We hire out machines for weddings and functions, and hosts keep asking for something that welcomes guests at the door in a traditional way. I want a greeting robot in a half saree that drives about under a man's remote control, holds out a tray of flowers in its hands, looks round with lit eyes and shows pictures on a tablet at its chest. We'd build about 12 a year. It's a mid-priced machine: cost matters, but it has to look good close up.

It wears a ready-made half saree (skirt waist 700 mm, length 700 mm). The tablet is our usual 10.2 inch one, 250.6 x 174.1 x 7.5 mm with a Lightning socket, in a case with the VESA 100 pattern. The screen should tilt by hand through at least 20 degrees, and the head should turn 50 degrees each way. The tray carries 3 kg, has a floor of at least 320 x 180 mm and sits 750 to 950 mm up. Keep the robot under 1.45 m tall and 35 kg, and able to pass an 800 mm doorway.

It should do 0.4 m/s and run 8 hours on a charge, in halls at up to 40 C. Expect 10 mm door sills and 5 degree ramps, and it must stay put on a ramp when stopped. It has to stop when it touches someone or comes to the edge of a stage. It needs an emergency stop on its back, and one person must be able to wheel it away with a dead battery. Guests will lean on it: nothing may break with 100 N on a hand or on the tablet, or 200 N on the stop button, and a steady 50 N push at the top of the head mustn't knock it over.

**Design reasoning**

**What guests do to it**

The hard cases come from people, not from the flowers. I take a height of 1,300 mm. 50 N at the top of the head then tips with 65 N m. A guest who leans 100 N on a hand loads the arm at worst at the fingertips, 430 mm ahead of the shoulder: 43 N m. A 200 N slap on the stop button, 864 mm up, bends the frame's foot.

My first mass estimate is 25.5 kg, but the pieces add up to about 33 kg, 4 kg of it ballast, centred some 335 mm high. I use 33 kg, or 36 kg with a full tray.

**Standing still under a skirt**

Two driven wheels steer by their difference in speed, which suits a crowded hall. With one castor behind, the line from tyre to castor passes only 90 mm from the centre of mass: 323 N x 0.090 m = 29 N m sideways. Two castors, 290 mm apart, move that line out to about 140 mm with their wheels swung inwards, and give 45 N m. That still isn't 65, and the skirt hides no wider stance.

So a steel apron runs round the base at a radius of 303 mm, 13 mm above the floor, rising to 16 mm in front and behind for the foot of a ramp. After a lean of some 5 to 16 degrees, the most being slantwise over a castor, it comes down and moves the tipping edge outward. It holds least slantwise over a front tyre: 323 N x 0.218 m = 70 N m, or 68 N m with a full tray. At 16 mm all round, a full tray would leave only 61 N m there. It also keeps toes from the wheels and carries the rubber safety edge.

**Wheels, sills and ramps**

A 150 mm wheel at 52 rpm gives 0.41 m/s. With a full tray each tyre carries about 120 N. A 10 mm sill then asks 120 N x 37.4 mm = 4.5 N m, against 4.9 N m at the motor drivers' 3 A limit; geared for 60 rpm, the motors would give only 4.3. A 5 degree ramp asks 1.2 N m, against 3.4 rated. A spring-applied brake of 0.02 N m sits ahead of the 115:1 gearbox and holds 2.3 N m at the wheel.

Part of that load is ballast: 4 kg of 30 mm steel plate, screwed to the base over the drive axle, under the deck. Without it the tyres would have no grip to spare when the castors meet a sill.

The wheel could sit on the gearbox shaft, but the gearbox's bearings would then carry the robot over every sill. So the wheel runs on its own 12 mm C45 axle in two pillow blocks, and a keyed Oldham coupling, good for 9 N m, takes up misalignment.

**Arms that don't move**

Driven shoulders would look lively. Each would have to hold 1.5 kg of tray load at 0.32 m, nearly 5 N m, all day, and survive 43 N m when a guest leans. The brief only asks the hands to hold a tray, so the arms are rigid.

Each has a core of 25 x 2 mm square 6063 tube, mitred and welded at the elbow. At the shoulder, 41 N m / 1,308 mm3 = 31 MPa, against a yield of about 160. Two M6 bolts, 40 mm apart, see about 1,100 N each. Printed PETG covers and hands slide over the core and give the shape. The tray's screws clamp it through posts onto the tube, so its load stays out of the thin walls.

**Mast, skirt and body**

A 40 x 1.5 mm steel tube stands on the 3 mm base plate and carries torso, arms, tablet and head. The slap on the stop button gives 200 N x 0.755 m / 2,746 mm3 = 55 MPa at its foot, against a yield of 235.

The skirt needs a firm bell under the cloth. Printing one over 600 mm wide means many joints; moulding tools make no sense for 12 a year. Two 2.5 mm ABS halves are vacuum-formed instead. They are the same piece turned half round, so one tool serves both. Torso and head are printed PETG with 2.4 mm walls, which lets me build in posts, screw wells and the control recess.

The tray is folded from 0.61 mm stainless sheet. Wires welded into its corners and round its lip close the mitres and cover the cut edge.

**A head that can be leaned on**

A head straight on a servo would put the push into the servo's output: 50 N x 0.2 m = 10 N m. Here a hollow aluminium spindle runs in two 6805 bearings, and the servo only turns it through 2:1 gears, with 1 N m rated at the head. A pin in an arc stops it at about 66 degrees each way; the controller stops at 60. The eyes' wires pass through the 16 mm bore. The neck is sintered PA12, with a turned liner for the bearing seats.

**Tablet and tilt**

Two bent brackets clamp nylon washers against a stalk on the mast. Disc springs keep the friction at about 2.2 N m, so no knob is needed. A 4 mm pin in two arcs ends the tilt at 17 and 40 degrees back. Pushed at its edge, the case loads that pin with 100 N x 94 mm / 17 mm = 550 N, shared by two brackets. Half of it, 3.1 mm out from the stalk's side, bends the steel pin with about 137 MPa; even mild steel yields only at about 235. Foam holds the tablet against the bezel.

**Stopping, and moving it when dead**

The stop button opens the relay coils and both brake coils directly, without the controller. The safety edge, three floor sensors and an ultrasonic sensor under the tray stop the drive through the controller. While the brake-release button is held, a separate box of primary cells lifts both brakes, whatever the state of the main battery.

**Wiring, assembly and service**

The 12.8 V, 30 Ah battery lies at the back and balances the tray. Motor and floor leads stay in the base. One loom climbs the mast, with plugs for the neck servo and the rear cover, so with the costume off, the cover comes away with four screws and a plug.

The running gear goes on with the plate on its back. Mast, battery, ballast and board follow, then neck, chest, arms, tablet and head. The rear cover and skirt shells close it; costume and tray go on last. The tray's slots forgive arms that stand a little off after welding.

**Check against the brief**

- Height: met, 1,300 of 1,450 mm. Doorway: met, about 655 of 800 mm over the drape. Mass: about 33 of 35 kg, 29% over my first estimate; to be weighed with the parts still to come.
- Tray: met; floor 365 x 207 mm against 320 x 180, 849 mm up, between 750 and 950. 3 kg leaves it stable.
- Tablet fit and VESA 100: met. Tilt: met, 23 degrees against 20. Head: met, 60 degrees each way against 50.
- Costume: met; the shell is about 690 mm round at the waist and 700 mm down to the hem, for a skirt of 700 by 700.
- Remote control: not shown. The main board has a radio; the handset, its range and a stop when the signal drops have to be worked out.
- Speed: to be tested; the low gear that the sills ask for gives 0.41 m/s, which leaves little to spare. Running time: to be tested; 384 Wh x 0.8 / 35 W = 8.8 hours.
- Sills: to be tested rolling forwards, where a tyre needs 4.5 of the 4.9 N m. Not assured from rest: against a sill, the castors need about 113 N, which is all the grip there would be without the ballast. The ballast adds 39 N x 0.7 = 27 N of grip, but pushing against the sill also presses the castors down harder and eats most of it, so the start from rest has to be tested on a smooth floor.
- Ramps: standing still is met, since the brakes hold twice what is needed. Driving is to be tested both ways. Forwards, the apron clears the foot of a 5 degree ramp by 3.6 mm. In reverse, the castors swing to 163 mm inside the apron's edge, and 163 x tan 5 = 14.3 mm: an edge at 13 mm would touch, and the one at 16 mm clears by only 1.7 mm. The safety edge on it sits 15.5 mm up, close under the skirt shells, and clears by 2.8 mm forwards but only 0.9 mm in reverse.
- Push at the head: not assured. The weakest direction is slantwise over a front tyre, where the lean lifts the head's top to 1.32 m: 70 N m / 1.32 m = 53 N, or 51 N with a full tray. That is too close to 50 N until the mass and its centre are measured and the push is tested. In a lean straight forwards or backwards, the safety edge meets the floor about 1 mm before the steel does; whether the rubber and its tape bear that has to be tested.
- Strength: met by the figures above for arm cores, mast and tilt pin; the printed pieces, the welds, the base plate and the tablet brackets under a push at the case's side are to be tested. The stance is weaker than the structure. A steady 100 N square on the screen's middle gives 77 N m, against the 323 N x 0.272 m = 88 N m that it withstands backwards; 39 N x 0.44 m = 17 N m of that comes from the ballast, and without it the robot would tip. Level at the case's upper edge, 100 N x 1.06 m = 106 N m does tip it: missed. The apron has to reach some 60 mm further back, with skirt and ramp clearance worked out anew. It tips at about 88 N on the stop button, so the button is one that latches at 40 N or less; a slap on it has to be tested. A held 200 N would tip it, and so would a level forward pull of 100 N on a hand, 0.82 m up: 82 N m against 78. The buyer has to say whether such loads are meant, as they would need a new stance.
- Emergency stop: met, on the back; it needs no controller.
- Stopping on touch: to be tested at the safety edge, missed at the tray's corners. The tray reaches 135 mm ahead of the safety edge and its corners lie outside the ultrasonic beam, so the operator walks beside it. The tray's rim needs a safety edge of its own, which will show. Its fixing on the polished rim, a lead that unplugs when the tray comes off and an input on the main board have to be worked out.
- Stage edges: to be tested when met squarely, missed aslant. Braking takes at most 75 mm loaded, and the front sensors look 95 mm ahead of the tyres. That should cover an edge met squarely; beyond about 13 degrees aslant a tyre can reach it first. The apron leaves no room for a floor sensor ahead of a tyre's outer side, so one must look down from under each hand, some 160 mm ahead of the tyres. In reverse a castor can go over beyond about 20 degrees aslant, as the only rear sensor sits midway between the two; each castor needs one behind it. A sensor that reads the floor from 800 mm up, its lead through the arm, a place clear of each castor's swing and three more inputs on the main board have to be worked out.
- Wheeling away by hand: to be tested, about 29 N expected.
- 40 C: to be tested. The motor drivers are expected to run close to their 150 C limit at full torque; if they pass it, they need more cooling. Such tablets are usually rated to 35 C, so the case's cooling has to be worked out.
- Cost: not costed; parts and labour have to be priced for 12 a year.

The model that follows doesn't have the tray's safety edge, the added floor sensors and the deeper apron yet. Please don't release it until they are in and tested, and until the remote control, the sills, the ramps, the push at the head and the slap on the stop button have been tested too.

design.py (build123d, millimetres) builds the pieces and their assembly, and ends with product, the parts list, where each made piece names the folder of its shop programs. Part 1 of 4:

FILE: design.py
"""Saree-dressed greeting robot: two driven wheels, a turning head, a tilting tablet and rigid arms that offer a tray."""
import functools
import math

from build123d import *


# Stock
TRAY_T, SHEET_T, PLATE_T, SLAB_T = 0.61, 1.9, 3.04, 6.35  # 24, 14 and 11 gauge, 1/4 inch
WALL = 2.4  # printed walls
CLOTH = 1.0  # lined silk
SEAM = 0.15  # each cover stands this far back from its parting
CLEAR = {3: 3.4, 4: 4.5, 5: 5.5, 6: 6.6, 8: 9, 10: 11}  # ISO 273 medium
PITCH = {3: 0.5, 4: 0.7, 5: 0.8, 6: 1, 8: 1.25, 10: 1.5}  # ISO 261 coarse
RIVET_HOLE, RIVET_HEAD, RIVET_HEAD_T, RIVET_L, RIVET_THREAD = 6, 6.9, 0.5, 10.5, 4.5  # M4 blind rivet nut
PILOT = 2.3  # for ST2.9 screws in plastic
INSERT_L = {3: 5, 4: 8}
SINK_D = 6.8  # for M3 to ISO 10642
CLINCH_HOLE = {4: 5.4, 5: 6.4, 6: 8.7}  # self-clinching nuts
SIDES = (1, -1)  # the robot's left, then its right

# Base
# A welded steel pan, whose apron runs round inside the rim, 13 above the floor: it catches a tilt, keeps toes out and carries the bumper.
# Stability, with 33 kg centred 335 high: a wheel lifts from 45 N m, and the apron then holds at least 70 N m all round (68 with a full tray),
#   which is 53 N (51) at the head's top. Forward it holds 78 N m, which is 88 N on the stop button.
APRON_R, APRON_GAP, BASE_Z = 303.4, 13, 100  # the gap clears a 10 mm sill
APRON_ARCH = (280, 16)  # width and height of its raised edge in front and behind, which clears the foot of a 5 degree ramp
BASE_D = 2 * (APRON_R - SHEET_T)
BASE_TOP = BASE_Z + PLATE_T
WHEEL_D, WHEEL_W, TRACK, AXLE_Y = 150, 32, 320, -162
WHEEL_RIM_D, WHEEL_WEB, WHEEL_PCD = 124, 4, 42
AXLE_Z, WHEEL_X = WHEEL_D / 2, TRACK / 2
WHEEL_ROOM, NOTCH_L = 4, 156
HUB_L, HUB_D, HUB_NOSE_D, HUB_NOSE_L, HUB_FLANGE_D, HUB_FLANGE_T = 35, 26, 20, 3, 56, 8
AXLE_D, AXLE_FIT, AXLE_L, AXLE_NOSE = 12, 0.02, 98, 15
AXLE_X = WHEEL_X + HUB_L / 2 - AXLE_L
AXLE_TAP, AXLE_CORE, AXLE_DRILL, AXLE_WASHER = 11, 4.2, 14, (20, 5.3, 1.2)
KEY_W, KEY_L, KEY_SINK, KEYWAY_TO = 4, 20, 2.5, 7.8  # DIN 6885 A
SHAFT_KEY_W, SHAFT_KEY_L, SHAFT_KEY_SINK, SHAFT_KEYWAY_TO, SHAFT_KEY_IN = 3, 10, 1.8, 6.4, 6.8  # DIN 6885 A, at both sides of the coupling
KEYWAY_W, KEYWAY_MORE, AXLE_BORE = KEY_W + 0.03, 0.2, AXLE_D + 0.02
COUPLING_D, COUPLING_HUB, COUPLING_DISC, COUPLING_X, TENON = 32, 14, 12, 73, (8, 5)  # Oldham: takes 2 mm of offset and 3 degrees
MOTOR_X, MOTOR_D, GEARBOX_L, CAN_L, BRAKE_L, ENCODER_L = 45, 36, 57.5, 57, 20, 18
MOTOR_BOSS, MOTOR_PCD, MOTOR_TAP, MOTOR_SOCKET, SHAFT_D, SHAFT_L = 22, 28, 7, 4, 10, 20
MOUNT_W, MOUNT_FOOT, MOUNT_BELOW, MOUNT_SCREW = 62, 40, 19, (69, 23)
BLOCK_X, BLOCK_H, BLOCK_BOLTS, BLOCK_FOOT, BLOCK_EYE = (103, 131), 19, 56, 6, 12  # KP001
BLOCK_PAD, BLOCK_SPAN = (45, 72, BASE_Z - AXLE_Z - BLOCK_H), BLOCK_X[1] - BLOCK_X[0]
RING_D, RING_COLLAR, RING_GRUB = 20, 11.5, 8.7
GUARD_R, GUARD_SCREW, GUARD_EAR, GUARD_FOOT = 81, (129, 58), 18, 4
CASTOR_AT, CASTOR_D, CASTOR_W, CASTOR_TRAIL, CASTOR_T, CASTOR_RACE, CASTOR_STEM = (145, 170), 75, 25, 30, 2.5, 44, 25
RIM_TURNS, RIM_SCREW_Z = range(10, 180, 40), 82  # each screw lies under a pleat
BUMPER, BUMPER_R, BUMPER_WALL, BUMPER_Z = (12, 25), 9, 2, 15.5  # the rounded white rim under the hem
BUMPER_BUTT, BUMPER_OUTLET, OUTLET_D, OUTLET_L = 0.2, 4, 7, 6  # degrees: the gap between its ends, and from there to its lead
BUMPER_GROMMET = (240, -48)
CLIFF_R, CLIFF_TURNS, CLIFF_L, CLIFF_Z = 272, (71, 109, 270), 62, 62  # floor sensors, 95 ahead of the tyres and 132 behind the reversing castors
FRONT_WINDOW, FRONT_WINDOW_Y = (110, 66, 20), -241  # open under the radio's aerial
SIDE_WINDOW, SIDE_WINDOW_AT = (100, 110, 20), (220, 35)  # they lighten the plate, and let a hand reach the motors' plugs
RESERVE, RESERVE_AT, RESERVE_SCREWS, RESERVE_EAR = (64, 60, 32), (204, 138), 70, (12, 3)  # the cells that lift the brakes
BATTERY, BATTERY_Y, BATTERY_POST = (181, 77, 167), 208, (72, -22)
CRADLE_PLAY, CRADLE_LIP, CRADLE_EAR, CRADLE_TAB, CRADLE_SCREW = 1.5, 25, 24, 30, (106, 29)
STRAP_W, STRAP_T = 25, 1.5
STRAP_Y = BATTERY[1] / 2
DECK, DECK_Y, DECK_PILLARS, PILLAR_L = (220, 110, SHEET_T), AXLE_Y, (204, 94), 40
AERIAL_X, AERIAL_NOTCH = 36, (48, 30)  # on the main board; the deck is cut away under it
DECK_TOP = BASE_TOP + PILLAR_L + DECK[2]
BALLAST, BALLAST_SHIFT, BALLAST_SCREWS, BALLAST_ROOM = (190, 98, 30), 5, 70, 12  # under the deck, with room for the mount nuts
PCB_T, MAIN_PCB, MAIN_HOLES, MAIN_X, STANDOFF_L = 1.6, (150, 96), (140, 86), 18, 8
FUSE_X, FUSE_SCREWS, FUSE_L, FUSE_TAB_Z = -80, 26, 40, 8
BASE_GROMMET, GROMMET_D = (87, -14), 25

# Mast
MAST_W, MAST_WALL, BAR_WALL, TUBE_R = 40, 1.5, 2, 3
FOOT_W, FOOT_BOLTS = 126, 100
MAST_Z, BAR_Z = BASE_TOP + SLAB_T, 1018
MAST_L, BAR_TOP = BAR_Z - MAST_W / 2 - MAST_Z, BAR_Z + MAST_W / 2
WAIST_Z, WAIST_SCREW_Z, WAIST_TURNS, WAIST_TAB, WAIST_INSET = 722, 710, (30, 90, 150), 18, 14
FLAT_ARC, FLAT_BLEND = 30, (648, 693)  # the shell is flat round each waist screw, which sinks its head under the cloth
WAIST_GROMMET = (43, 11)
TAB_Z, TAB_END, TAB_H, TAB_FRONT, TAB_BACK = (790, 925), 90, 24, 60, 80
STALK_W, STALK_WALL, STALK_NOSE = 25, 2, 10
PIVOT_HOLE = 6.2
LOOM_AT, LOOM_TIES = (26, 11), (330, 445, 560, 675, 762, 835, 890, 943)
TIE_MOUNT_H = 4.5

# Skirt and torso rows: height, half width, half depth, fullness (2 is an ellipse)
SKIRT = [(5, 306, 306, 2), (125, 306, 306, 2), (235, 289, 288, 2), (365, 252, 246, 2), (510, 207, 196, 2), (600, 176, 160, 2), (650, 152, 133, 2), (702, 120, 100, 2), (770, 120, 100, 2)]
SKIRT_HEIGHTS = [*range(5, 85, 10), *range(85, 585, 20), *range(585, 760, 9)]  # of its sections
SHELL_HEIGHTS = sorted({*SKIRT_HEIGHTS, *range(693, 720, 3)})  # closer at the waist screws' flats
SHELL_Z, SHELL_T = (41, 725), 2.5
TORSO_Z = 726
TORSO = [(690, 120, 100, 2), (760, 120, 100, 2), (830, 129, 97, 2.4), (900, 143, 96, 2.8), (970, 153, 93, 3), (1020, 154, 85, 3.1), (1047, 146, 75, 3), (1060, 122, 68, 2.8), (1065, 90, 62, 2.6)]
TORSO_CROWN = (990, 1047)  # between these heights the wall turns from upright to level
STUB, STUB_Z, STUB_X = (68, 82, 14), 1011, 118
PANEL, PANEL_Y, PANEL_Z = (84, 132, 12), 86, 828  # control recess in the back
STOP_AT, SWITCH_AT, SOCKET_AT, RELEASE_AT = (0, 864), (-19, 810), (21, 810), (0, 780)
STOP_WALL = 5.5  # bears a slap on the stop button
STOP_HOLE, SWITCH_HOLE, SOCKET_HOLE, RELEASE_HOLE = 22.3, 23, 12.2, 16.3  # the first to IEC 60947-5-1
SPEAKER_Y, SPEAKER_Z, SPEAKER_W, SPEAKER_BOLTS, SPEAKER_T = 76, 958, 78, 63, 0.8
POST_D, POST_FLOOR = 13, 4
LEAD_HOLE, LEAD_HOLE_Z = 24, 933  # for the tablet's lead
SENSOR_AT, SENSOR_DIP = (-30, -87, 805), 10  # the obstacle sensor looks ahead from under the tray
SENSOR_D, SENSOR_L, SENSOR_NOSE, SENSOR_NUT, SENSOR_BOSS, SENSOR_WALL = 18, 41, 9, (24, 4), 34, 4  # M18 x 1

# Costume: a ready-made half saree, draped and pinned; drawn with even pleats and straight edges
HEM_Z, GATHER_Z, PLEATS, PLEAT_RISE = 62, 722, 18, 0.85
WRAP_TURN, LAP_GAP, SLIT = 300, 0.4, 0.6  # skirt and band lap at the back; the blouse opens under sleeves and placket
PLEAT_DEPTH = [(0, 14), (150, 16), (400, 13), (640, 8), (702, 0), (770, 0)]
DRAPE_TOP, DRAPE_SLANT, DRAPE_L = (-16, 0, 706), 19, 677  # its edge runs from the waist to the hem
DRAPE = [(0, 136, 10), (130, 127, 11), (365, 113, 8), (560, 103, 6), (650, 95, 5), (702, 89, 0), (770, 78, 0)]  # height, where the folds start round the skirt, their depth
DRAPE_FOLDS, DRAPE_PRESS = 9, 0.7
BAND_Z, PIPING = (702, 756), (4, 2)
BAND_TURNS, BAND_RISE = (275, -110), (-10, -35)  # its two ends, and where it climbs onto itself
TUCK_Z, TUCK_TURNS = (684, 701), (-88, 96)  # the drape's end, led round the left hip under the band
BLOUSE_EASE, BLOUSE_X, SLEEVE, NECKLINE_Z = 0.1, (66, 164), (78, 83, 14), 1012
PLACKET, PLACKET_Z = (34, 56, 10), 951  # a bound opening for the tablet's stalk and lead
PALLU = [(690, 120, 100, 2), (760, 120, 100, 2), (830, 132, 98, 2.5), (900, 152, 97, 3), (970, 172, 95, 3.4), (1025, 184, 87, 3.6), (1056, 184, 75, 3.6), (1068, 182, 58, 3.6), (1072, 180, 30, 3.6)]
PALLU_TOP, PALLU_SLANT, PALLU_W, PALLU_L = (68, 0, 1072), 13, 96, 328
PALLU_ARCH, PALLU_PLEATS, PALLU_DEPTH = 92, 4, 5
TAIL_L, TAIL_FREE = 300, 975  # the pallu's end hangs free down the back
NECKLACE, BEAD_D, BEAD_PITCH = [(0, -85, 1041), (33, -82, 1052), (51, -66, 1070), (60, -25, 1074), (46, 33, 1074), (0, 55, 1074)], 12, 10
BEAD_CUT = ((-0.5, 0.2), (-0.15, 0.5), (0.15, 0.5), (0.5, 0.2))  # along the string and radius, in diameters
CHOKER_R, CHOKER_BEAD, CHOKER_BEADS, CHOKER_ARC = 53, 9, 31, 240  # its inner strand

# Arms: x outward from the core's centre, at the upper shoulder bolt
SHOULDER_X, SHOULDER_Z, TOE_IN, ARM_LEAN, ARM_DROP = 189, 1024, 5, 25, 200
UPPER_L, MITRE = ARM_DROP / math.cos(math.radians(ARM_LEAN)), (90 - ARM_LEAN) / 2
CORE_W, CORE_WALL, CORE_TOP, CORE_PLAY, CORE_IN_HAND = 25, 2, 10, 0.3, 62
PLUG_W, PLUG_L, SHOULDER_BOLTS, HEAD_WAY = 20, 54, 40, 11
PAD_W, SHOULDER_PLATE_W = 20, 52
ARM_IN, ARM_PEAK, ARM_SLOPE = -18.4, 40, 40
ARM_TOP = (60, 46, -42, 35, 8)  # along the core, outer face, front, back, corner bevel
ARM_ELBOW = (34, -23, 23, 7)
ARM_WRIST = (27, -20, 19, 7)
ARM_FACET = (24, 14, 11)  # the front inner bevel: width at the shoulder, width and depth at the elbow
WRIST_L, UPPER_SCREW, FORE_SCREW, HAND_SCREW = 175, 180, 150, 22
TRAY_SEATS, SEAT_D = (134, WRIST_L + 52), 14
PALM = [(0, -18, 26, -18, 19, 8), (32, -25, 37, -19, 22, 14), (66, -26, 42, -16, 21, 14), (98, -25, 41, -3, 17, 9)]  # along, from and to across, from and to in height, radius
FINGERS = [(-16.5, 146), (0, 158), (16.5, 163), (33, 156)]  # across, tip
FINGER_R, FINGER_ROOT, FINGER_JOINT = 7.6, 86, 28
THUMB = [(26, 3, 30, 11), (48, 10, 68, 9), (59, 15, 98, 7)]
TIE_W, TIE_T, TIE_AT = 2.5, 1, 106  # linked cable ties run between the little fingers
TIE_TAILS, TIE_TAIL_LEAN = [(-89, 30), (10, 38), (94, 36)], 14  # across, length

TRAY_Y, TRAY_Z, TRAY_FLOOR = -316, 849, (365, 207)
TRAY_WALL, TRAY_FLARE, TRAY_LIP, TRAY_LIP_RISE, TRAY_BEND = 26, 62, 15.5, 17, 1
TRAY_CORNER, TRAY_WIRE = 8, 2.5  # the lip's corner; the rim
MITRE_GAP, RIB_D, RIB_BEND = 0.2, 1.6, 3
TRAY_SLOT = (11, 6.5)  # each welded arm may stand 3.5 off sideways and 1.2 lengthways
MOTIF, MOTIF_PITCH, MOTIFS, MOTIF_WEB = 15, 22, (16, 9), 1.2
ROSE, ROSE_PITCH, ROSE_Y = [(21, 28), (16, 36), (9, 42)], 45, -319  # radius and height of each whorl
ROSE_CALYX = (6, 17, 13)  # radius at foot and top, height

# Tablet
TILT_AT, TILT, TILT_RANGE = (0, -152, 962), 18, (-1, 22)
CASE, CASE_R, BEZEL_T, BACK_T, BACK_FLOOR = (274, 188), 10, 11, 9, 4
TABLET, SCREEN = (250.6, 174.1, 7.5), (207, 156)
WINDOW_MORE, NOTCH_D, NOTCH_X, CAMERA_D, CAMERA_X = 7, 38, 106, 17, 117
VESA, CASE_SCREWS = 100, (262, 160)  # VESA MIS-D 100
CASE_HOLE, CASE_SINK = 4, 7  # wide for the bezel's M3 screws, as two long prints differ in length
TILT_OFF, TILT_PIN, PIN_D, WASHER_T, DISC_T = 39, 17, 4, 1.6, 0.77
EAR_X, EAR_L, EAR_W, EAR_FOOT = STALK_W / 2 + WASHER_T, 44, 44, 31
FOAM, FOAM_X = (30, 150, 8), 90  # squeezed to 5.5
PLUG_X = -TABLET[0] / 2 - 3.5  # the Lightning socket lies at the home button's end
SLEEP_NOTCH, VOLUME_WINDOW, KEY_LINTEL = (131, -63, 16, 18), (92, -88, 28, 16), 5  # x, y, width, height; the bezel left over them
SOUND_SLOTS = [(-127, 30, 5, 32), (-127, -30, 5, 32), (127, 0, 5, 14)]  # speakers and microphone

# Neck
NECK_D, NECK_TOP = 94, 1113.5
SHELF, SHELF_Z, SHELF_T, NECK_BOLTS, NECK_SEAT = (134, 96, 30), 1054.5, 6, (116, 20), 6
NECK_DECK, NECK_DECK_T = 1106, 4
BEARING, BEARING_Z = (25, 37, 7), (1083, 1099)  # 6805
BEARING_SEAT, BEARING_SLIP, SPINDLE_FIT, SPINDLE_D = BEARING[1] - 0.02, BEARING[1] + 0.02, BEARING[0] + 0.01, BEARING[0] - 0.02  # each bearing has one tight ring and one that slides
BEARING_STOP, LINER_D, LINER_COLLAR, LINER_GAP, LINER_RIB = 34, 43, (47, 1.5), 0.3, 3
SPINDLE_Z, SPINDLE_BORE, SPINDLE_SHOULDER, FLANGE_D, FLANGE_T, STOP_PIN_R, SPIGOT = 1064, 16, 28.5, 70, 6, 30, (32, 18)
COLLAR_W, COLLAR_SCREW_Z, COLLAR_TURN = 44, 11, 30
MODULE, GEAR_TEETH, PINION_TEETH, GEAR_W, GEAR_HUB, GEAR_GRUB, BACKLASH = 0.8, 52, 26, 6, 37, 12, 0.1
SERVO_Y = MODULE * (GEAR_TEETH + PINION_TEETH) / 2 + 0.1  # opened by the sintered neck's tolerance, so that the teeth never bind
SERVO_EAR, SERVO_EYE, SERVO_CASE, SERVO_MID, SERVO_SCREWS = 2.5, 4.4, (40.4, 20), -10.1, (49.5, 10)
SPINDLE_FLAT, SPINDLE_FLAT_L, GEAR_BORE, GEAR_NOSE = 12, 8, BEARING[0] + 0.02, 1.5
HEAD_TURN, HEAD_STOP = 60, 65

# Head
HEAD_W, HEAD_R, HEAD_EDGE, HEAD_TOP = 185, 50, 11, 1300
FACE_Y, HEAD_DEPTH, CAP_DEPTH = -64, 132, 24
HEAD_Z, CHIN_Z = HEAD_TOP - HEAD_W / 2, HEAD_TOP - HEAD_W
FACE_W, FACE_R, FACE_T, CARRIER_T, LEDGE = 143, 33, 3, 2, 6
EYE_X, EYE_UP, MATRIX_W, MATRIX_T, DOT, DOT_D = 37.5, 20, 32, 8, 4, 3.4
EYE_ROWS = ("..oooo..", ".oooooo.", ".oooooo.", ".oooooo.", ".oo..oo.", ".oo..oo.", ".oooooo.", "..oooo..")  # o is lit
EYE_PCB, EYE_HOLES, EYE_PCB_DEPTH = (116, 56), (106, 46), 11.5
HEAD_FLOOR, FLOOR_DEPTHS, WELL_D, WELL_FLOOR = 5, (29.5, 127.5), 7.6, 4
CHEEK_SCREW, CROWN_SCREW = (-37, 38), (62, 62)  # height and depth; across and height


def at(point, z_dir, x_dir=None):
    return Plane(origin=point, z_dir=z_dir, x_dir=x_dir).location


def grid(width, height):
    return [Pos(x * width / 2, y * height / 2) for x in SIDES for y in SIDES]


def circle(diameter, count=4, start=45):
    return [Rot(0, 0, start + 360 * k / count) * Pos(diameter / 2, 0) for k in range(count)]


def sin(degrees):
    return math.sin(math.radians(degrees))


def cos(degrees):
    return math.cos(math.radians(degrees))


def rod(d, z0, z1, mode=Mode.ADD):
    with Locations((0, 0, (z0 + z1) / 2)):
        Cylinder(d / 2, abs(z1 - z0), mode=mode)


def bore(d, z0, z1):
    rod(d, z0, z1, Mode.SUBTRACT)


def block(width, height, z0, z1, mode=Mode.ADD):
    with Locations((0, 0, (z0 + z1) / 2)):
        Box(width, height, abs(z1 - z0), mode=mode)


def rivet_sink(proud):
    return RIVET_HEAD + 2 * (RIVET_HEAD_T - proud)


def rivet_hole(wall, proud=0):
    CounterSinkHole(RIVET_HOLE / 2, rivet_sink(proud) / 2, wall + 1, 90)


def keep_box(x, y, z):
    with Locations(tuple(sum(ends) / 2 for ends in (x, y, z))):
        Box(*(abs(b - a) for a, b in (x, y, z)), mode=Mode.INTERSECT)


def outline(points, plane=Plane.XZ):
    return plane * Face(Wire.make_polygon(points))


def rounded(width, height, radius, place=Pos()):
    with BuildSketch(mode=Mode.PRIVATE) as sketch:
        RectangleRounded(width, height, radius)
    return place * sketch.sketch


def hexagon(flats, z=0):
    return outline([(flats / math.sqrt(3) * cos(a), flats / math.sqrt(3) * sin(a)) for a in range(0, 360, 60)], Plane.XY.offset(z))


def folded(points, thickness, radius, plane=Plane.XZ):
    """The section of a bent sheet whose middle runs through points."""
    line = [Vector(p) for p in points]
    ways = [(b - a).normalized() for a, b in zip(line, line[1:])]
    pairs = list(zip(ways[:1] + ways, ways + ways[-1:]))
    steps = [Vector(-(a + b).Y, (a + b).X) * (thickness / 2 / (1 + a.dot(b))) for a, b in pairs]
    face = Face(Wire.make_polygon([p + s for p, s in zip(line, steps)] + [p - s for p, s in zip(line, steps)][::-1]))
    for p, s, (a, b) in list(zip(line, steps, pairs))[1:-1]:
        inward = s * math.copysign(1, a.cross(b).Z)
        for corner, r in ((p + inward, radius), (p - inward, radius + thickness)):
            face = face.fillet_2d(r, [face.vertices().sort_by_distance(corner)[0]])
    return plane * face


# Frames
FLIP = Rot(180, 0, 0)
DRIVES = [at((0, AXLE_Y, AXLE_Z), (s, 0, 0), (0, 0, 1)) for s in SIDES]
MOTORS = [at((s * MOTOR_X, AXLE_Y, AXLE_Z), (s, 0, 0), (0, 1, 0)) for s in SIDES]
HALVES = [Rot(0, 0, 0), Rot(0, 0, 180)]
BLOCKS = [d * Pos(0, 0, x) for d in DRIVES for x in BLOCK_X]
CASTORS = [Pos(s * CASTOR_AT[0], CASTOR_AT[1], BASE_Z) * Rot(0, 0, 90) for s in SIDES]
RIM_NUTS = [half * Rot(0, 0, -turn) * at((APRON_R, 0, RIM_SCREW_Z), (1, 0, 0)) for half in HALVES for turn in RIM_TURNS]
OUTLET = Rot(0, 0, -BUMPER_OUTLET) * at((APRON_R, 0, BUMPER_Z + BUMPER[1] / 2), (1, 0, 0))
ARMS = [Pos(s * SHOULDER_X, 0, SHOULDER_Z) * Rot(0, 0, -s * TOE_IN) for s in SIDES]
UPPER = Rot(-ARM_LEAN, 0, 0)
ELBOW = UPPER * Pos(0, 0, -UPPER_L) * Rot(-MITRE, 0, 0)
FORE = Pos(ELBOW.position) * Rot(90, 0, 0)
SEAT_H = TRAY_Z - SHOULDER_Z + ARM_DROP
BAR_END = CORE_W / 2 + 2 * SLAB_T
SCREEN_AT = Pos(TILT_AT) * Rot(90 - TILT, 0, 0) * Pos(0, 0, TILT_OFF)
FACE_AT = Pos(0, FACE_Y, HEAD_Z) * Rot(90, 0, 0)
EYE_PCB_AT = FACE_AT * Pos(0, EYE_UP, -EYE_PCB_DEPTH) * FLIP
SERVO_AT = Pos(0, SERVO_Y, SHELF_Z - SERVO_EAR)
SPEAKER_AT = Pos(0, SPEAKER_Y - SPEAKER_T, SPEAKER_Z) * Rot(-90, 0, 180)
STOP, SWITCH, SOCKET, RELEASE = (Pos(x, PANEL_Y, z) * Rot(-90, 0, 0) for x, z in (STOP_AT, SWITCH_AT, SOCKET_AT, RELEASE_AT))
SENSOR = Pos(SENSOR_AT) * Rot(90 + SENSOR_DIP, 0, 0)
MAIN_AT = Pos(MAIN_X, DECK_Y, DECK_TOP + STANDOFF_L)
BATTERY_AT = Pos(0, BATTERY_Y, BASE_TOP + SHEET_T)
FUSE_AT = Pos(FUSE_X, DECK_Y, DECK_TOP)
TIE_MOUNTS = [*(at((s * MAST_W / 2, 0, 168), (s, 0, 0), (0, 0, 1)) for s in SIDES), at((-MAST_W / 2, 0, 265), (-1, 0, 0), (0, 1, 0)),
              at((34, MAST_W / 2, BAR_Z + 5), (0, 1, 0), (0, 0, 1)), at((0, FACE_Y + HEAD_DEPTH - WALL, HEAD_Z - 20), (0, -1, 0), (0, 0, 1)),
              at((7, -MAST_W / 2, 245), (0, -1, 0), (0, 0, 1)), at((32, PANEL_Y - STOP_WALL, STOP_AT[1] + 12), (0, -1, 0), (0, 0, 1)),
              at((-MAST_W / 2, 0, 230), (-1, 0, 0), (0, 1, 0)), *(Pos(x, y, BASE_TOP) * Rot(0, 0, turn) for x, y, turn in ((90, 268, 0), (127, 145, 90), (150, 20, 90), (105, -88, 90), (205, -48, 0), (127, -75, 60)))]
DRAPE_AT, PALLU_AT = Pos(DRAPE_TOP) * Rot(0, DRAPE_SLANT, 0), Pos(PALLU_TOP) * Rot(0, PALLU_SLANT, 0)

# Hole patterns of the base plate
BLOCK_HOLES = [Pos(s * x, AXLE_Y + t * BLOCK_BOLTS / 2) for s in SIDES for x in BLOCK_X for t in SIDES]
MOUNT_HOLES, GUARD_HOLES = ([Pos(0, AXLE_Y) * p for p in grid(2 * x, 2 * y)] for x, y in (MOUNT_SCREW, GUARD_SCREW))
CASTOR_HOLES = [Pos(s * CASTOR_AT[0], CASTOR_AT[1]) for s in SIDES]
GROMMET_HOLES = [*(Pos(s * BASE_GROMMET[0], BASE_GROMMET[1]) for s in SIDES), Pos(BUMPER_GROMMET)]
CRADLE_HOLES = [Pos(0, BATTERY_Y) * p for p in grid(2 * CRADLE_SCREW[0], 2 * CRADLE_SCREW[1])]
PILLAR_HOLES = [Pos(0, DECK_Y) * p for p in grid(*DECK_PILLARS)]
RESERVE_HOLES = [Pos(RESERVE_AT) * Pos(0, s * RESERVE_SCREWS / 2) for s in SIDES]
FOOT_HOLES = grid(FOOT_BOLTS, FOOT_BOLTS)
BALLAST_HOLES = [Pos(0, DECK_Y + BALLAST_SHIFT + s * BALLAST_SCREWS / 2) for s in SIDES]  # between the motors
CLIFF_HOLES = [Rot(0, 0, -turn) * Pos(CLIFF_R, 0) for turn in CLIFF_TURNS]
CLINCHED = {4: GUARD_HOLES, 5: MOUNT_HOLES + CRADLE_HOLES, 6: BLOCK_HOLES + FOOT_HOLES + BALLAST_HOLES}

# Other hole patterns
SERVO_HOLES = [Pos(SERVO_MID, 0) * p for p in grid(*SERVO_SCREWS)]
SERVO_PEGS, SERVO_PILOTS = SERVO_HOLES[1:3], SERVO_HOLES[::3]
COLLAR_SCREWS = [at((0, 0, COLLAR_SCREW_Z), (s * sin(COLLAR_TURN), -cos(COLLAR_TURN), 0)) for s in SIDES]
CHEEKS = [at((s * HEAD_W / 2, CHEEK_SCREW[0], -CHEEK_SCREW[1]), (s, 0, 0)) for s in SIDES]
CROWNS = [Pos(s * CROWN_SCREW[0], CROWN_SCREW[1], -CAP_DEPTH) * FLIP for s in SIDES]
TRAY_SCREWS = [Pos((a * FORE * Pos(0, SEAT_H, z)).position) for a in ARMS for z in TRAY_SEATS]


# ---------------------------------------------------------------- Flowing shapes

def through(rows, key):
    """The row at key, on curves that pass through the given rows without overshoot."""
    k = max(0, min(len(rows) - 2, sum(r[0] <= key for r in rows) - 1))
    rates = [[(v - u) / (b[0] - a[0]) for u, v in zip(a, b)] for a, b in zip(rows, rows[1:])]
    slopes = [rates[0], *([2 * p * q / (p + q) if p * q > 0 else 0 for p, q in zip(a, b)] for a, b in zip(rates, rates[1:])), rates[-1]]
    h = rows[k + 1][0] - rows[k][0]
    t = (key - rows[k][0]) / h
    return [(1 + 2 * t) * (1 - t) ** 2 * a + t * (1 - t) ** 2 * h * p + t * t * (3 - 2 * t) * b + t * t * (t - 1) * h * q for a, b, p, q in zip(rows[k], rows[k + 1], slopes[k], slopes[k + 1])][1:]


def spread(start, end, steps):
    return [start + (end - start) * k / steps for k in range(steps + 1)]


def ramp(value, start, end):
    t = min(max((value - start) / (end - start), 0), 1)
    return t * t * (3 - 2 * t)


def curve(points):
    return Edge.make_line(*points) if len(points) == 2 else Edge.make_spline(points, parameters=list(range(len(points))))


def ribbon(inner, outer):
    """The closed section of a thin wall between two chains of curves."""
    return Wire([*map(curve, inner), curve([inner[-1][-1], outer[-1][-1]]), *(curve(c[::-1]) for c in outer[::-1]), curve([outer[0][0], inner[0][0]])])


@functools.cache
def skirt_row(z):
    return through(SKIRT, z)[:2]


def on_skirt(z, turn, lift=0):
    """A point lift above the skirt shell; turn is 0 at the robot's left and 90 in front."""
    (a, b), (a1, b1) = skirt_row(z), skirt_row(z + 0.1)
    out = Vector(b * cos(turn), -a * sin(turn)).normalized()
    slope = Vector((a1 - a) * cos(turn), (b - b1) * sin(turn)).dot(out) / 0.1
    return Vector(a * cos(turn), -b * sin(turn), z) + out * lift * math.hypot(1, slope)


def skirt_seat(z, turn):
    return at(on_skirt(z, turn), on_skirt(z, turn, 1) - on_skirt(z, turn), (0, 0, 1))


def waist_flat(z, turn, lift=0):
    """The plane of a flat, which is a chord of the waist."""
    a, b = (on_skirt(z, turn + s * FLAT_ARC / 2, lift) for s in SIDES)
    return Plane((a + b) / 2, (0, 0, 1), (b - a).cross(Vector(0, 0, 1)))


def shell_section(z, lift):
    points = []
    for turn in (0.05, *spread(0, 180, 48)[1:-1], 179.95):
        point = on_skirt(z, turn, lift)
        for flat in (waist_flat(z, middle, lift / cos(FLAT_ARC / 2)) for middle in WAIST_TURNS if abs(turn - middle) <= FLAT_ARC / 2):
            point -= flat.z_dir * flat.to_local_coords(point).Z * ramp(z, *FLAT_BLEND)
        points.append(point)
    return [points[k:k + 5] for k in range(0, 48, 4)]


def pleated(z, start, end, count, lift):
    """Knife pleats round the skirt: each swells to its crease, then drops to the next."""
    pitch, chain = (end - start) / count, []
    for first in spread(start, end, count)[:-1]:
        swell = [on_skirt(z, turn, lift(turn, f)) for turn, f in zip(spread(first, first + PLEAT_RISE * pitch, 3), spread(0, 1, 3))]
        chain += [swell, [swell[-1], on_skirt(z, first + pitch, lift(first + pitch, 0))]]
    return chain


def pleat_depth(z, turn):
    """The drape presses the pleats flatter over the right hip."""
    return through(PLEAT_DEPTH, z)[0] * (1 - DRAPE_PRESS * ramp(z, 100, 320) * ramp(-cos(turn), 0.3, 1))


def saree_section(z, lift):
    """One pleat more than a full turn: the last laps over the first."""
    pitch = 360 / PLEATS
    return pleated(z, WRAP_TURN - 360, WRAP_TURN + pitch, PLEATS + 1, lambda turn, f: lift + 0.1 + f * pleat_depth(z, turn) + (CLOTH + LAP_GAP) * ramp(turn, WRAP_TURN - pitch, WRAP_TURN))


def drape_section(z, lift):
    start, depth = through(DRAPE, z)
    folds = pleated(z, start, 360 - start, DRAPE_FOLDS, lambda turn, f: lift + CLOTH + 0.15 + 1.03 * pleat_depth(z, turn) + f * depth)
    return [[(p - Vector(DRAPE_TOP)).rotate(Axis.Y, -DRAPE_SLANT) for p in fold] for fold in folds]


@functools.cache
def under_pallu(side, across, down):
    """A point of the figure under the pallu (side -1) or its tail, down from the top of the shoulder."""
    slant, lowest = (PALLU_SLANT, 0) if side < 0 else (0, TAIL_FREE)
    angle, centre = min(90, math.degrees(down / PALLU_ARCH)), -PALLU_ARCH - max(0, down - PALLU_ARCH * math.pi / 2)
    near, far = 0, 150
    while far - near > 0.001:
        reach = (near + far) / 2
        y, height = reach * sin(angle), centre + reach * cos(angle)
        x, z = PALLU_TOP[0] + across * cos(slant) + height * sin(slant), PALLU_TOP[2] - across * sin(slant) + height * cos(slant)
        a, b, n = through(PALLU, min(max(z, lowest), PALLU_TOP[2]))
        near, far = (reach, far) if z < PALLU_TOP[2] and (abs(x) / a) ** n + (abs(y) / b) ** n < 1 else (near, reach)
    return Vector(across, side * y, height)


def pallu_creases(side, length, lift):
    """The lines of the pleats' creases, from the shoulder down."""
    creases = []
    for k, across in enumerate(spread(-3, PALLU_W + 3, 2 * PALLU_PLEATS)):
        creases.append([])
        pleat = 1 + PALLU_DEPTH * (k % 2)
        if side > 0:  # the upright tail meets the slanted pleats at the seam
            across = (across + (pleat + 2 * CLOTH) * sin(PALLU_SLANT)) / cos(PALLU_SLANT)
        for down in spread(-10, length + PALLU_ARCH * (math.pi / 2 - 1) + 10, 36):
            p = under_pallu(side, across, down)
            out = (under_pallu(side, across + 1, down) - p).cross(under_pallu(side, across, down + 5) - under_pallu(side, across, down - 5)).normalized() * side
            rise = lift + CLOTH + 0.2 + pleat * (ramp(p.Z, 30 - PALLU_L, 170 - PALLU_L) if side < 0 else 1)
            creases[-1].append(p + Vector(0, out.Y, out.Z) * rise / (1 - out.X ** 2))
    return creases


@functools.cache
def torso_body(grow=0):
    """The torso, grown all round; it runs on below the waist."""
    run, rows, wires = 0, [], []
    for before, row in zip(TORSO[:1] + TORSO, TORSO):
        run += math.dist(before[:2], row[:2]) * (1 + 2 * ramp(row[0], *TORSO_CROWN))
        rows.append((run, row[0] + grow * ramp(row[0], *TORSO_CROWN), row[1] + grow, row[2] + grow, row[3]))
    for z, a, b, n in (through(rows, s) for s in spread(0, run, 28)):
        fulls = [(t, (abs(cos(t)) ** n + abs(sin(t)) ** n) ** (-1 / n)) for t in spread(0, 180, 14)]
        wires.append(Wire([Edge.make_spline([Vector(s * a * f * cos(t), s * b * f * sin(t), z) for t, f in fulls], [Vector(0, way * s * b * math.pi / 14) for way in SIDES],
                                            parameters=list(range(15)), scale=False) for s in SIDES]))
    return Solid.make_loft(wires)


def shoulder_stubs(grow, start=STUB_X, past=0):
    sections = [rounded(STUB[0] + 2 * grow, STUB[1] + 2 * grow, STUB[2] + grow, a * at((s * (ARM_IN - 1 + past), 0, STUB_Z - SHOULDER_Z), (-s, 0, 0), (0, 1, 0))) for a, s in zip(ARMS, SIDES)]
    return [Solid.extrude(s.face(), s.face().normal_at() * (SHOULDER_X + ARM_IN - start + past)) for s in sections]


# ---------------------------------------------------------------- Base

def make_base_plate():
    with BuildPart() as plate:
        with BuildSketch():
            Circle(BASE_D / 2)
            with Locations((0, AXLE_Y)), GridLocations(TRACK - WHEEL_W - 2 * WHEEL_ROOM + BASE_D / 2, 0, 2, 1):
                RectangleRounded(BASE_D / 2, NOTCH_L, 4, mode=Mode.SUBTRACT)
            with Locations((0, FRONT_WINDOW_Y)):
                RectangleRounded(*FRONT_WINDOW, mode=Mode.SUBTRACT)
            with Locations(*[(s * SIDE_WINDOW_AT[0], SIDE_WINDOW_AT[1]) for s in SIDES]):
                RectangleRounded(*SIDE_WINDOW, mode=Mode.SUBTRACT)
            with Locations((0, BATTERY_Y)), GridLocations(0, 2 * STRAP_Y + 3.8, 1, 2):
                SlotOverall(STRAP_W + 6, 4, mode=Mode.SUBTRACT)
            for d, places in ((CLEAR[10], CASTOR_HOLES), (SENSOR_D + 0.5, CLIFF_HOLES), (CLEAR[4], PILLAR_HOLES), (CLEAR[3], RESERVE_HOLES), (GROMMET_D, GROMMET_HOLES),
                              *((CLINCH_HOLE[size], holes) for size, holes in CLINCHED.items())):
                with Locations(*places):
                    Circle(d / 2, mode=Mode.SUBTRACT)
        extrude(amount=PLATE_T)
    return plate.part


def make_apron():
    with BuildPart() as apron:
        rod(2 * APRON_R, APRON_GAP, BASE_TOP)
        bore(BASE_D, APRON_GAP, BASE_TOP)
        block(APRON_ARCH[0], 3 * APRON_R, 0, APRON_ARCH[1], Mode.SUBTRACT)
        for d, places in ((CLINCH_HOLE[5], RIM_NUTS), (OUTLET_D + 0.5, [OUTLET])):
            with Locations(*places):
                bore(d, -2 * SHEET_T, SHEET_T)
    return apron.part


MOUNT_FACE = at((MOTOR_X, 0, AXLE_Z - BASE_Z), (-1, 0, 0), (0, 0, 1))


def make_motor_bracket():
    leg, half = MOTOR_X + PLATE_T / 2, PLATE_T / 2
    with BuildPart() as bracket:
        extrude(folded([(MOTOR_X + MOUNT_FOOT, -half), (leg, -half), (leg, AXLE_Z - MOUNT_BELOW - BASE_Z)], PLATE_T, PLATE_T), MOUNT_W / 2, both=True)
        with Locations(*[(MOUNT_SCREW[0], s * MOUNT_SCREW[1]) for s in SIDES]):
            bore(CLEAR[5], -PLATE_T, 0)
        with Locations(MOUNT_FACE):
            bore(MOTOR_BOSS + 0.2, -PLATE_T, 0)
            with Locations(*circle(MOTOR_PCD)):
                bore(CLEAR[3], -PLATE_T, 0)
    return bracket.part


def make_bearing_pad():
    """One flat seat for both pillow blocks of an axle."""
    with BuildPart() as pad:
        Box(*BLOCK_PAD)
        with Locations(*grid(BLOCK_SPAN, BLOCK_BOLTS)):
            Hole(CLEAR[6] / 2)
    return pad.part


def keyway(floor, z, width, length):
    with BuildSketch(mode=Mode.PRIVATE) as slot:
        SlotOverall(length + KEYWAY_MORE, width)
    extrude(Plane((floor, 0, z), (0, 0, 1), (1, 0, 0)) * slot.sketch, width, mode=Mode.SUBTRACT)


KEY_FLOOR, SHAFT_KEY_FLOOR = AXLE_D / 2 - KEY_SINK, SHAFT_D / 2 - SHAFT_KEY_SINK


def make_axle():
    with BuildPart() as axle:
        rod(SHAFT_D - AXLE_FIT, 0, AXLE_NOSE)
        rod(AXLE_D - AXLE_FIT, AXLE_NOSE, AXLE_L)
        nose, step, end = axle.edges().filter_by(GeomType.CIRCLE).group_by(Axis.Z)
        chamfer([*nose, step.sort_by(SortBy.RADIUS)[-1], *end], 0.5)
        bore(5, AXLE_L - AXLE_TAP, AXLE_L)
        bore(AXLE_CORE, AXLE_L - AXLE_DRILL, AXLE_L)
        keyway(KEY_FLOOR, WHEEL_X - AXLE_X, KEY_W, KEY_L)
        keyway(SHAFT_KEY_FLOOR, SHAFT_KEY_IN, SHAFT_KEY_W, SHAFT_KEY_L)
    return axle.part


def make_wheel_hub():
    with BuildPart() as hub:
        rod(HUB_NOSE_D, -HUB_L / 2, HUB_L / 2)
        rod(HUB_D, HUB_NOSE_L - HUB_L / 2, HUB_L / 2 - HUB_NOSE_L)
        bore(AXLE_BORE, -HUB_L / 2, HUB_L / 2)
        chamfer(hub.edges().filter_by(GeomType.CIRCLE).filter_by(lambda e: abs(e.radius - HUB_NOSE_D / 2) > 1), 0.5)
        rod(HUB_FLANGE_D, -WHEEL_WEB / 2 - HUB_FLANGE_T, -WHEEL_WEB / 2)
        bore(AXLE_BORE, -HUB_L / 2, HUB_L / 2)
        with Locations((KEYWAY_TO / 2, 0)):
            block(KEYWAY_TO, KEYWAY_W, -HUB_L / 2, HUB_L / 2, Mode.SUBTRACT)
        with Locations(*circle(WHEEL_PCD)):
            bore(5, -HUB_L / 2, 0)
    return hub.part


def make_wheel_guard():
    inner, outer = WHEEL_X - WHEEL_W / 2 - WHEEL_ROOM, WHEEL_X + WHEEL_W / 2
    with BuildPart() as guard:
        with Locations(*[(GUARD_SCREW[0], s * GUARD_SCREW[1]) for s in SIDES]):
            block(GUARD_EAR, GUARD_EAR, 0, GUARD_FOOT)
            bore(CLEAR[4], 0, GUARD_FOOT)
        with Locations(at((0, 0, AXLE_Z - BASE_TOP), (1, 0, 0))):
            rod(2 * (GUARD_R + WALL), inner - WALL, outer)
            bore(2 * GUARD_R, inner, outer)
        split(bisect_by=Plane.XY)
    return guard.part


def make_battery_cradle():
    x, y = (size / 2 + CRADLE_PLAY + SHEET_T / 2 for size in BATTERY[:2])
    flat = 1.5 * SHEET_T
    with BuildPart() as cradle:
        block(2 * (x + CRADLE_EAR), 2 * (y - flat), 0, SHEET_T)
        with GridLocations(2 * (x - flat - SHEET_T + CRADLE_EAR), 0, 2, 1):  # reliefs beside the end tabs
            block(2 * CRADLE_EAR, CRADLE_TAB + 2 * SHEET_T, 0, SHEET_T, Mode.SUBTRACT)
        for reach, plane, width in ((x, Plane.XZ, CRADLE_TAB), *((y, Plane.YZ.offset(s * BATTERY[0] / 4), 2 * STRAP_W) for s in SIDES)):
            extrude(folded([(-reach, CRADLE_LIP), (-reach, SHEET_T / 2), (reach, SHEET_T / 2), (reach, CRADLE_LIP)], SHEET_T, SHEET_T, plane), width / 2, both=True)
        with Locations(*grid(2 * CRADLE_SCREW[0], 2 * CRADLE_SCREW[1])):
            bore(CLEAR[5], 0, SHEET_T)
    return cradle.part


def make_deck():
    with BuildPart() as deck:
        extrude(rounded(*DECK[:2], 6), DECK[2])
        extrude(rounded(AERIAL_NOTCH[0], 2 * AERIAL_NOTCH[1], 6, Pos(MAIN_X + AERIAL_X, -DECK[1] / 2)), DECK[2], mode=Mode.SUBTRACT)
        with Locations(*grid(*DECK_PILLARS)):
            bore(CLEAR[4], 0, DECK[2])
        with Locations(*[Pos(MAIN_X, 0) * p for p in grid(*MAIN_HOLES)], *[Pos(FUSE_X + s * FUSE_SCREWS / 2, 0) for s in SIDES]):
            bore(CLEAR[3], 0, DECK[2])
    return deck.part


def make_ballast():
    """Presses the tyres down for grip. Like the deck, it is cut away under the aerial."""
    with BuildPart() as ballast:
        extrude(rounded(*BALLAST[:2], 6, Pos(0, BALLAST_SHIFT)), BALLAST[2])
        extrude(rounded(AERIAL_NOTCH[0], 2 * AERIAL_NOTCH[1] + 20, 6, Pos(MAIN_X + AERIAL_X, -DECK[1] / 2)), BALLAST[2], mode=Mode.SUBTRACT)
        with Locations(*grid(2 * MOUNT_SCREW[0], 2 * MOUNT_SCREW[1])):
            bore(BALLAST_ROOM, 0, BALLAST[2])
        with Locations(*[(0, BALLAST_SHIFT + s * BALLAST_SCREWS / 2) for s in SIDES]):
            bore(CLEAR[6], 0, BALLAST[2])
    return ballast.part


def bare_board(size, holes):
    with BuildPart() as board:
        block(*size, 0, PCB_T)
        with Locations(*grid(*holes)):
            bore(3.2, 0, PCB_T)
    return board.part


def make_main_board():
    return bare_board(MAIN_PCB, MAIN_HOLES)


def make_eye_board():
    return bare_board(EYE_PCB, EYE_HOLES)


# ---------------------------------------------------------------- Mast weldment

def steel_tube(width, wall):
    with BuildSketch(mode=Mode.PRIVATE) as section:
        RectangleRounded(width, width, TUBE_R)
        RectangleRounded(width - 2 * wall, width - 2 * wall, TUBE_R - wall, mode=Mode.SUBTRACT)
    return section.sketch


def make_mast():
    with BuildPart() as mast:
        extrude(steel_tube(MAST_W, MAST_WALL), MAST_L)
    return mast.part


def make_mast_foot():
    with BuildPart() as foot:
        extrude(rounded(FOOT_W, FOOT_W, 12), SLAB_T)
        with Locations(*FOOT_HOLES):
            bore(CLEAR[6], 0, SLAB_T)
        bore(MAST_W / 2, 0, SLAB_T)  # vents the mast
    return foot.part


BAR_HALF = SHOULDER_X - BAR_END / cos(TOE_IN)


def make_crossbar():
    with BuildPart() as bar:
        extrude(Plane.YZ * steel_tube(MAST_W, BAR_WALL), SHOULDER_X, both=True)
        for s in SIDES:
            split(bisect_by=Plane((s * BAR_HALF, 0, 0), z_dir=(-s * cos(TOE_IN), sin(TOE_IN), 0)))
        with Locations((0, 0, MAST_W / 2)), Locations(*grid(*NECK_BOLTS)):
            rivet_hole(BAR_WALL)
    return bar.part


LOWER_BOLT = (-SHOULDER_BOLTS * sin(ARM_LEAN), -SHOULDER_BOLTS * cos(ARM_LEAN))


def make_shoulder_plate():
    top, low = BAR_Z - SHOULDER_Z + SHOULDER_PLATE_W / 2, LOWER_BOLT[1] - PAD_W / 2
    with BuildPart() as plate:
        extrude(rounded(SHOULDER_PLATE_W + 2, top - low, 8, Pos(0, (top + low) / 2)), SLAB_T / 2, both=True)
        bore(6, -SLAB_T, SLAB_T)
        with Locations(LOWER_BOLT):
            bore(CLEAR[6], -SLAB_T, SLAB_T)
    return plate.part


def make_shoulder_spacer():
    with BuildPart() as spacer:
        with BuildSketch():
            SlotCenterToCenter(SHOULDER_BOLTS, PAD_W)
            with GridLocations(SHOULDER_BOLTS, 0, 2, 1):
                Circle(CLEAR[6] / 2, mode=Mode.SUBTRACT)
        extrude(amount=SLAB_T / 2, both=True)
    return spacer.part


RIM_SEATS = [half * skirt_seat(RIM_SCREW_Z, turn) for half in HALVES for turn in RIM_TURNS]
WAIST_SEATS = [half * waist_flat(WAIST_SCREW_Z, turn).location for half in HALVES for turn in WAIST_TURNS]
WAIST_NUTS = [Pos(0, 0, -WAIST_Z) * seat * Pos(0, 0, -SHELL_T) for seat in WAIST_SEATS]


def make_waist_plate():
    a, b = skirt_row(WAIST_Z)
    with BuildPart() as plate:
        with BuildSketch():
            SlotOverall(2 * (a - WAIST_INSET), 2 * (b - WAIST_INSET - 2))
            RectangleRounded(MAST_W + 0.3, MAST_W + 0.3, TUBE_R, mode=Mode.SUBTRACT)
            with Locations(WAIST_GROMMET):
                Circle(GROMMET_D / 2, mode=Mode.SUBTRACT)
        extrude(amount=SHEET_T)
        for nut in WAIST_NUTS:
            out = Plane(nut).z_dir
            side_view = Plane((nut.position.X, nut.position.Y, 0), out, out.cross(Vector(0, 0, 1)))
            extrude(folded([(-WAIST_INSET - 4, SHEET_T / 2), (-SHEET_T / 2, SHEET_T / 2), (-SHEET_T / 2, nut.position.Z - 8)], SHEET_T, SHEET_T, side_view), WAIST_TAB / 2, both=True)
        with Locations(*WAIST_NUTS):
            bore(CLINCH_HOLE[4], -SHEET_T, 0)
    return plate.part


def make_torso_tab():
    with BuildPart() as tab:
        with Locations(((TAB_END + MAST_W / 2) / 2, 0)):
            Box(TAB_END - MAST_W / 2, TAB_H, PLATE_T)
        fillet(tab.edges().filter_by(Axis.Z).group_by(Axis.X)[-1], 6)
        for x, d in ((TAB_FRONT, CLEAR[4]), (TAB_BACK, CLINCH_HOLE[4])):
            with Locations((x, 0)):
                bore(d, -PLATE_T, PLATE_T)
    return tab.part


STALK_L = -TILT_AT[1] - MAST_W / 2


def make_tablet_stalk():
    with BuildPart() as stalk:
        extrude(Pos(0, 0, -STALK_NOSE) * steel_tube(STALK_W, STALK_WALL), STALK_L + STALK_NOSE)
        for z, d in ((0, PIVOT_HOLE), (TILT_PIN, PIN_D)):
            with Locations(at((0, 0, z), (1, 0, 0))):
                bore(d, -STALK_W, STALK_W)
    return stalk.part


# ---------------------------------------------------------------- Skirt shell and torso

def make_skirt_shell():
    """Front or back half of the bell. Its foot lies on the apron, and its wide holes let it grow in the heat."""
    with BuildPart() as shell:
        add(Solid.make_loft([ribbon(shell_section(z, -SHELL_T), shell_section(z, 0)) for z in SHELL_HEIGHTS]))
        keep_box((-BASE_D, BASE_D), (-BASE_D, BASE_D), SHELL_Z)
        for d, seats in ((CLEAR[6], RIM_SEATS[:len(RIM_TURNS)]), (CLEAR[5], WAIST_SEATS[:len(WAIST_TURNS)])):
            with Locations(*seats):
                bore(d, -2 * SHELL_T, SHELL_T)
    return shell.part


def torso_shell(side):
    with BuildPart() as shell:
        add(torso_body())
        add(shoulder_stubs(0))
        keep_box((-SHOULDER_X, SHOULDER_X), (side * SEAM, side * 120), (TORSO_Z, NECK_TOP))
        add(torso_body(-WALL), mode=Mode.SUBTRACT)
        add(shoulder_stubs(-WALL, STUB_X - 4, 2), mode=Mode.SUBTRACT)
        bore(NECK_D + 1, SHELF_Z, NECK_TOP)
    return shell.part


def tab_seats(x, side):
    return [at((s * x, side * PLATE_T / 2, z), (0, side, 0), (s, 0, 0)) for z in TAB_Z for s in SIDES]


def torso_posts(x, side):
    """Posts that stand on the mast's tabs, each webbed to the side wall"""
    with BuildPart() as posts:
        with Locations(*tab_seats(x, side)):
            rod(POST_D, 0, 110)
            with Locations((50, 0)):
                block(100, WALL, POST_FLOOR - 0.5, 110)
        add(torso_body(-WALL / 2), mode=Mode.INTERSECT)
    return posts.part

def make_torso_front():
    with BuildPart() as boss:
        with Locations(SENSOR):
            rod(SENSOR_BOSS, -SENSOR_WALL, SENSOR_L)
        add(torso_body(-WALL / 2), mode=Mode.INTERSECT)
    with BuildPart() as torso:
        add(torso_shell(-1))
        add(torso_posts(TAB_FRONT, -1))
        add(boss.part)
        extrude(SENSOR * hexagon(SENSOR_NUT[0] + 0.5), SENSOR_L, mode=Mode.SUBTRACT)  # keeps the sensor's outer nut from turning
        with Locations(SENSOR):
            bore(SENSOR_D + 0.5, -SENSOR_WALL, 0)
        with Locations(*tab_seats(TAB_FRONT, -1)):
            bore(5, 0, INSERT_L[4] + 2)
        extrude(rounded(STALK_W + 2, STALK_W + 2, TUBE_R, at((0, 0, TILT_AT[2]), (0, -1, 0))), STALK_L, mode=Mode.SUBTRACT)
        with Locations(at((0, 0, LEAD_HOLE_Z), (0, -1, 0))):
            bore(LEAD_HOLE, 0, STALK_L)
    return torso.part


def make_torso_back():
    """The rear cover, with the speaker's grille and the recess for the controls"""
    panel = at((0, PANEL_Y, PANEL_Z), (0, 1, 0), (1, 0, 0))
    with BuildPart() as inside:
        extrude(rounded(PANEL[0] + 2 * WALL, PANEL[1] + 2 * WALL, PANEL[2] + WALL, panel * Pos(0, 0, -WALL)), 30)
        extrude(rounded(PANEL[0] + 2 * WALL, PANEL[1] + 2 * (WALL + PANEL_Z - STOP_AT[1]), PANEL[2] + WALL, STOP), -STOP_WALL)
        with Locations(SPEAKER_AT):
            rod(SPEAKER_W, SPEAKER_T + 1.3, 30)
            bore(SPEAKER_W - 2 * WALL, 0, 30)
            with Locations(*grid(SPEAKER_BOLTS, SPEAKER_BOLTS)):
                rod(7.5, SPEAKER_T, 30)
        add(torso_body(-WALL / 2), mode=Mode.INTERSECT)
    with BuildPart() as torso:
        add(torso_shell(1))
        add(torso_posts(TAB_BACK, 1))
        add(inside.part)
        extrude(rounded(*PANEL, panel), 30, mode=Mode.SUBTRACT)
        for place, d in ((STOP, STOP_HOLE), (SWITCH, SWITCH_HOLE), (SOCKET, SOCKET_HOLE), (RELEASE, RELEASE_HOLE)):
            with Locations(place):
                bore(d, -STOP_WALL, 0)
        with Locations(*tab_seats(TAB_BACK, 1)):
            bore(CLEAR[4], 0, POST_FLOOR)
            bore(9, POST_FLOOR, 110)
        with Locations(SPEAKER_AT):
            with Locations(*grid(SPEAKER_BOLTS, SPEAKER_BOLTS)):
                bore(PILOT, 0, 10.5)
            with Locations(Pos(), *[p for ring in (1, 2, 3) for p in circle(20 * ring, 6 * ring, 0)]):
                bore(7, 5, 30)
    return torso.part


# ---------------------------------------------------------------- Bought: costume, as worn

SAREE_HEIGHTS = [HEM_Z, *(z for z in SKIRT_HEIGHTS if HEM_Z + 5 < z < GATHER_Z - 5), GATHER_Z]


def make_saree_skirt():
    with BuildPart() as skirt:
        add(Solid.make_loft([ribbon(saree_section(z, 0), saree_section(z, CLOTH)) for z in SAREE_HEIGHTS]))
    return skirt.part


def make_hip_drape():
    with BuildPart() as drape:
        add(Solid.make_loft([ribbon(drape_section(z, 0), drape_section(z, CLOTH)) for z in SKIRT_HEIGHTS]))
        keep_box((-BASE_D, 0), (-BASE_D, BASE_D), (-DRAPE_L, 0))
    return drape.part


def tuck_section(z, thickness):
    lift = lambda turn: CLOTH + 0.15 + pleat_depth(z, turn) + (CLOTH + LAP_GAP) * ramp(turn, *BAND_RISE)
    inner, outer = ([on_skirt(z, turn, lift(turn) + more) for turn in spread(*TUCK_TURNS, 36)] for more in (0, thickness))
    return ribbon([inner], [outer])


def make_drape_tuck():
    with BuildPart() as tuck:
        add(Solid.make_loft([tuck_section(z, CLOTH * layers) for z, layers in zip(spread(*TUCK_Z, 4), (1, 3, 3.5, 3, 1))]))
    return tuck.part


def pallu_panel(side, length):
    with BuildPart() as panel:
        add(Solid.make_loft([ribbon([inner], [outer]) for inner, outer in zip(pallu_creases(side, length, 0), pallu_creases(side, length, CLOTH))], ruled=True))
        keep_box((0, PALLU_W), (0, side * 120), (-length, PALLU_ARCH))
    return panel.part


def make_pallu():
    return pallu_panel(-1, PALLU_L)


def make_pallu_tail():
    return pallu_panel(1, TAIL_L)


def band_section(z, thickness):
    lifts = [(turn, 2 * CLOTH + 0.2 + (PIPING[1] + LAP_GAP) * ramp(turn, *BAND_RISE)) for turn in spread(*BAND_TURNS, 77)]
    inner, outer = ([on_skirt(WAIST_Z, turn, lift + more) + Vector(0, 0, z - WAIST_Z) for turn, lift in lifts] for more in (0, thickness))
    return ribbon([inner], [outer])


def make_waist_band():
    """A strip with piped edges, whose ends lap."""
    edge = [(0, CLOTH), (PIPING[0] / 4, PIPING[1]), (3 * PIPING[0] / 4, PIPING[1]), (PIPING[0], CLOTH)]
    rows = edge + [(BAND_Z[1] - BAND_Z[0] - z, thickness) for z, thickness in edge[::-1]]
    with BuildPart() as band:
        add(Solid.make_loft([band_section(*row) for row in rows], ruled=True))
    return band.part


def blouse_form(lift):
    """The figure that the blouse lies on, with the left sleeve and the placket."""
    with BuildPart() as form:
        add(torso_body(BLOUSE_EASE + lift))
        for (width, height, radius), place in ((SLEEVE, at((0, 0, STUB_Z), (1, 0, 0), (0, 1, 0))), (PLACKET, at((0, 0, PLACKET_Z), (0, -1, 0), (1, 0, 0)))):
            extrude(rounded(width + 2 * lift, height + 2 * lift, radius + lift, place), SHOULDER_X)
    return form.part


def blouse_panel(x, y, top):
    with BuildPart() as panel:
        add(blouse_form(CLOTH))
        keep_box(x, y, (TORSO_Z, top))
        add(blouse_form(0), mode=Mode.SUBTRACT)
    return panel.part


def make_blouse_side():
    with BuildPart() as side:
        add(blouse_panel(BLOUSE_X, (-120, 120), NECK_TOP))
        block(2 * SHOULDER_X, SLIT, TORSO_Z, STUB_Z, Mode.SUBTRACT)  # hooked shut under the sleeve
    return side.part


def make_blouse_front():
    with BuildPart() as front:
        add(blouse_panel((-BLOUSE_X[0], BLOUSE_X[0]), (-TORSO[0][2] - 2 * CLOTH, 0), NECKLINE_Z))
        block(SLIT, 2 * SHOULDER_X, TORSO_Z, PLACKET_Z, Mode.SUBTRACT)  # hooked shut under the stalk
        with Locations(SENSOR):
            bore(SENSOR_D + 6, 0, SENSOR_L)
    return front.part


# ---------------------------------------------------------------- Arms

def mitre_plane(z, angle):
    return Plane(Pos(0, 0, z) * Rot(angle, 0, 0))


def upper_core(side):
    """The upright leg of an arm's welded core"""
    with BuildPart() as core:
        block(CORE_W, CORE_W, -UPPER_L - CORE_W, CORE_W)
        block(CORE_W - 2 * CORE_WALL, CORE_W - 2 * CORE_WALL, -UPPER_L - CORE_W, CORE_W, Mode.SUBTRACT)
        split(bisect_by=mitre_plane(CORE_TOP, ARM_LEAN), keep=Keep.BOTTOM)
        split(bisect_by=mitre_plane(-UPPER_L, -MITRE))
        with Locations(*[at((0, 0, z), (-side, 0, 0)) for z in (0, -SHOULDER_BOLTS)]):
            bore(CLEAR[6], 0, CORE_W)
        with Locations(at((0, 0, 0), (side, 0, 0))):
            bore(HEAD_WAY, 0, CORE_W)
        with Locations(UPPER_NUT):
            rivet_hole(CORE_WALL, RIVET_PROUD)
    return core.part


def make_left_upper_core():
    return upper_core(1)


def make_right_upper_core():
    return upper_core(-1)


FORE_NUTS = [at((0, CORE_W / 2, z), (0, 1, 0)) for z in TRAY_SEATS] + [at((0, -CORE_W / 2, z), (0, -1, 0)) for z in (FORE_SCREW, WRIST_L + HAND_SCREW)]
UPPER_NUT = at((0, -CORE_W / 2, -UPPER_SCREW), (0, -1, 0))
RIVET_PROUD = 0.2  # the covers bear on the rivet nuts' heads
COVER_SEAT = 3.3  # from the core to the head of a cover's screw
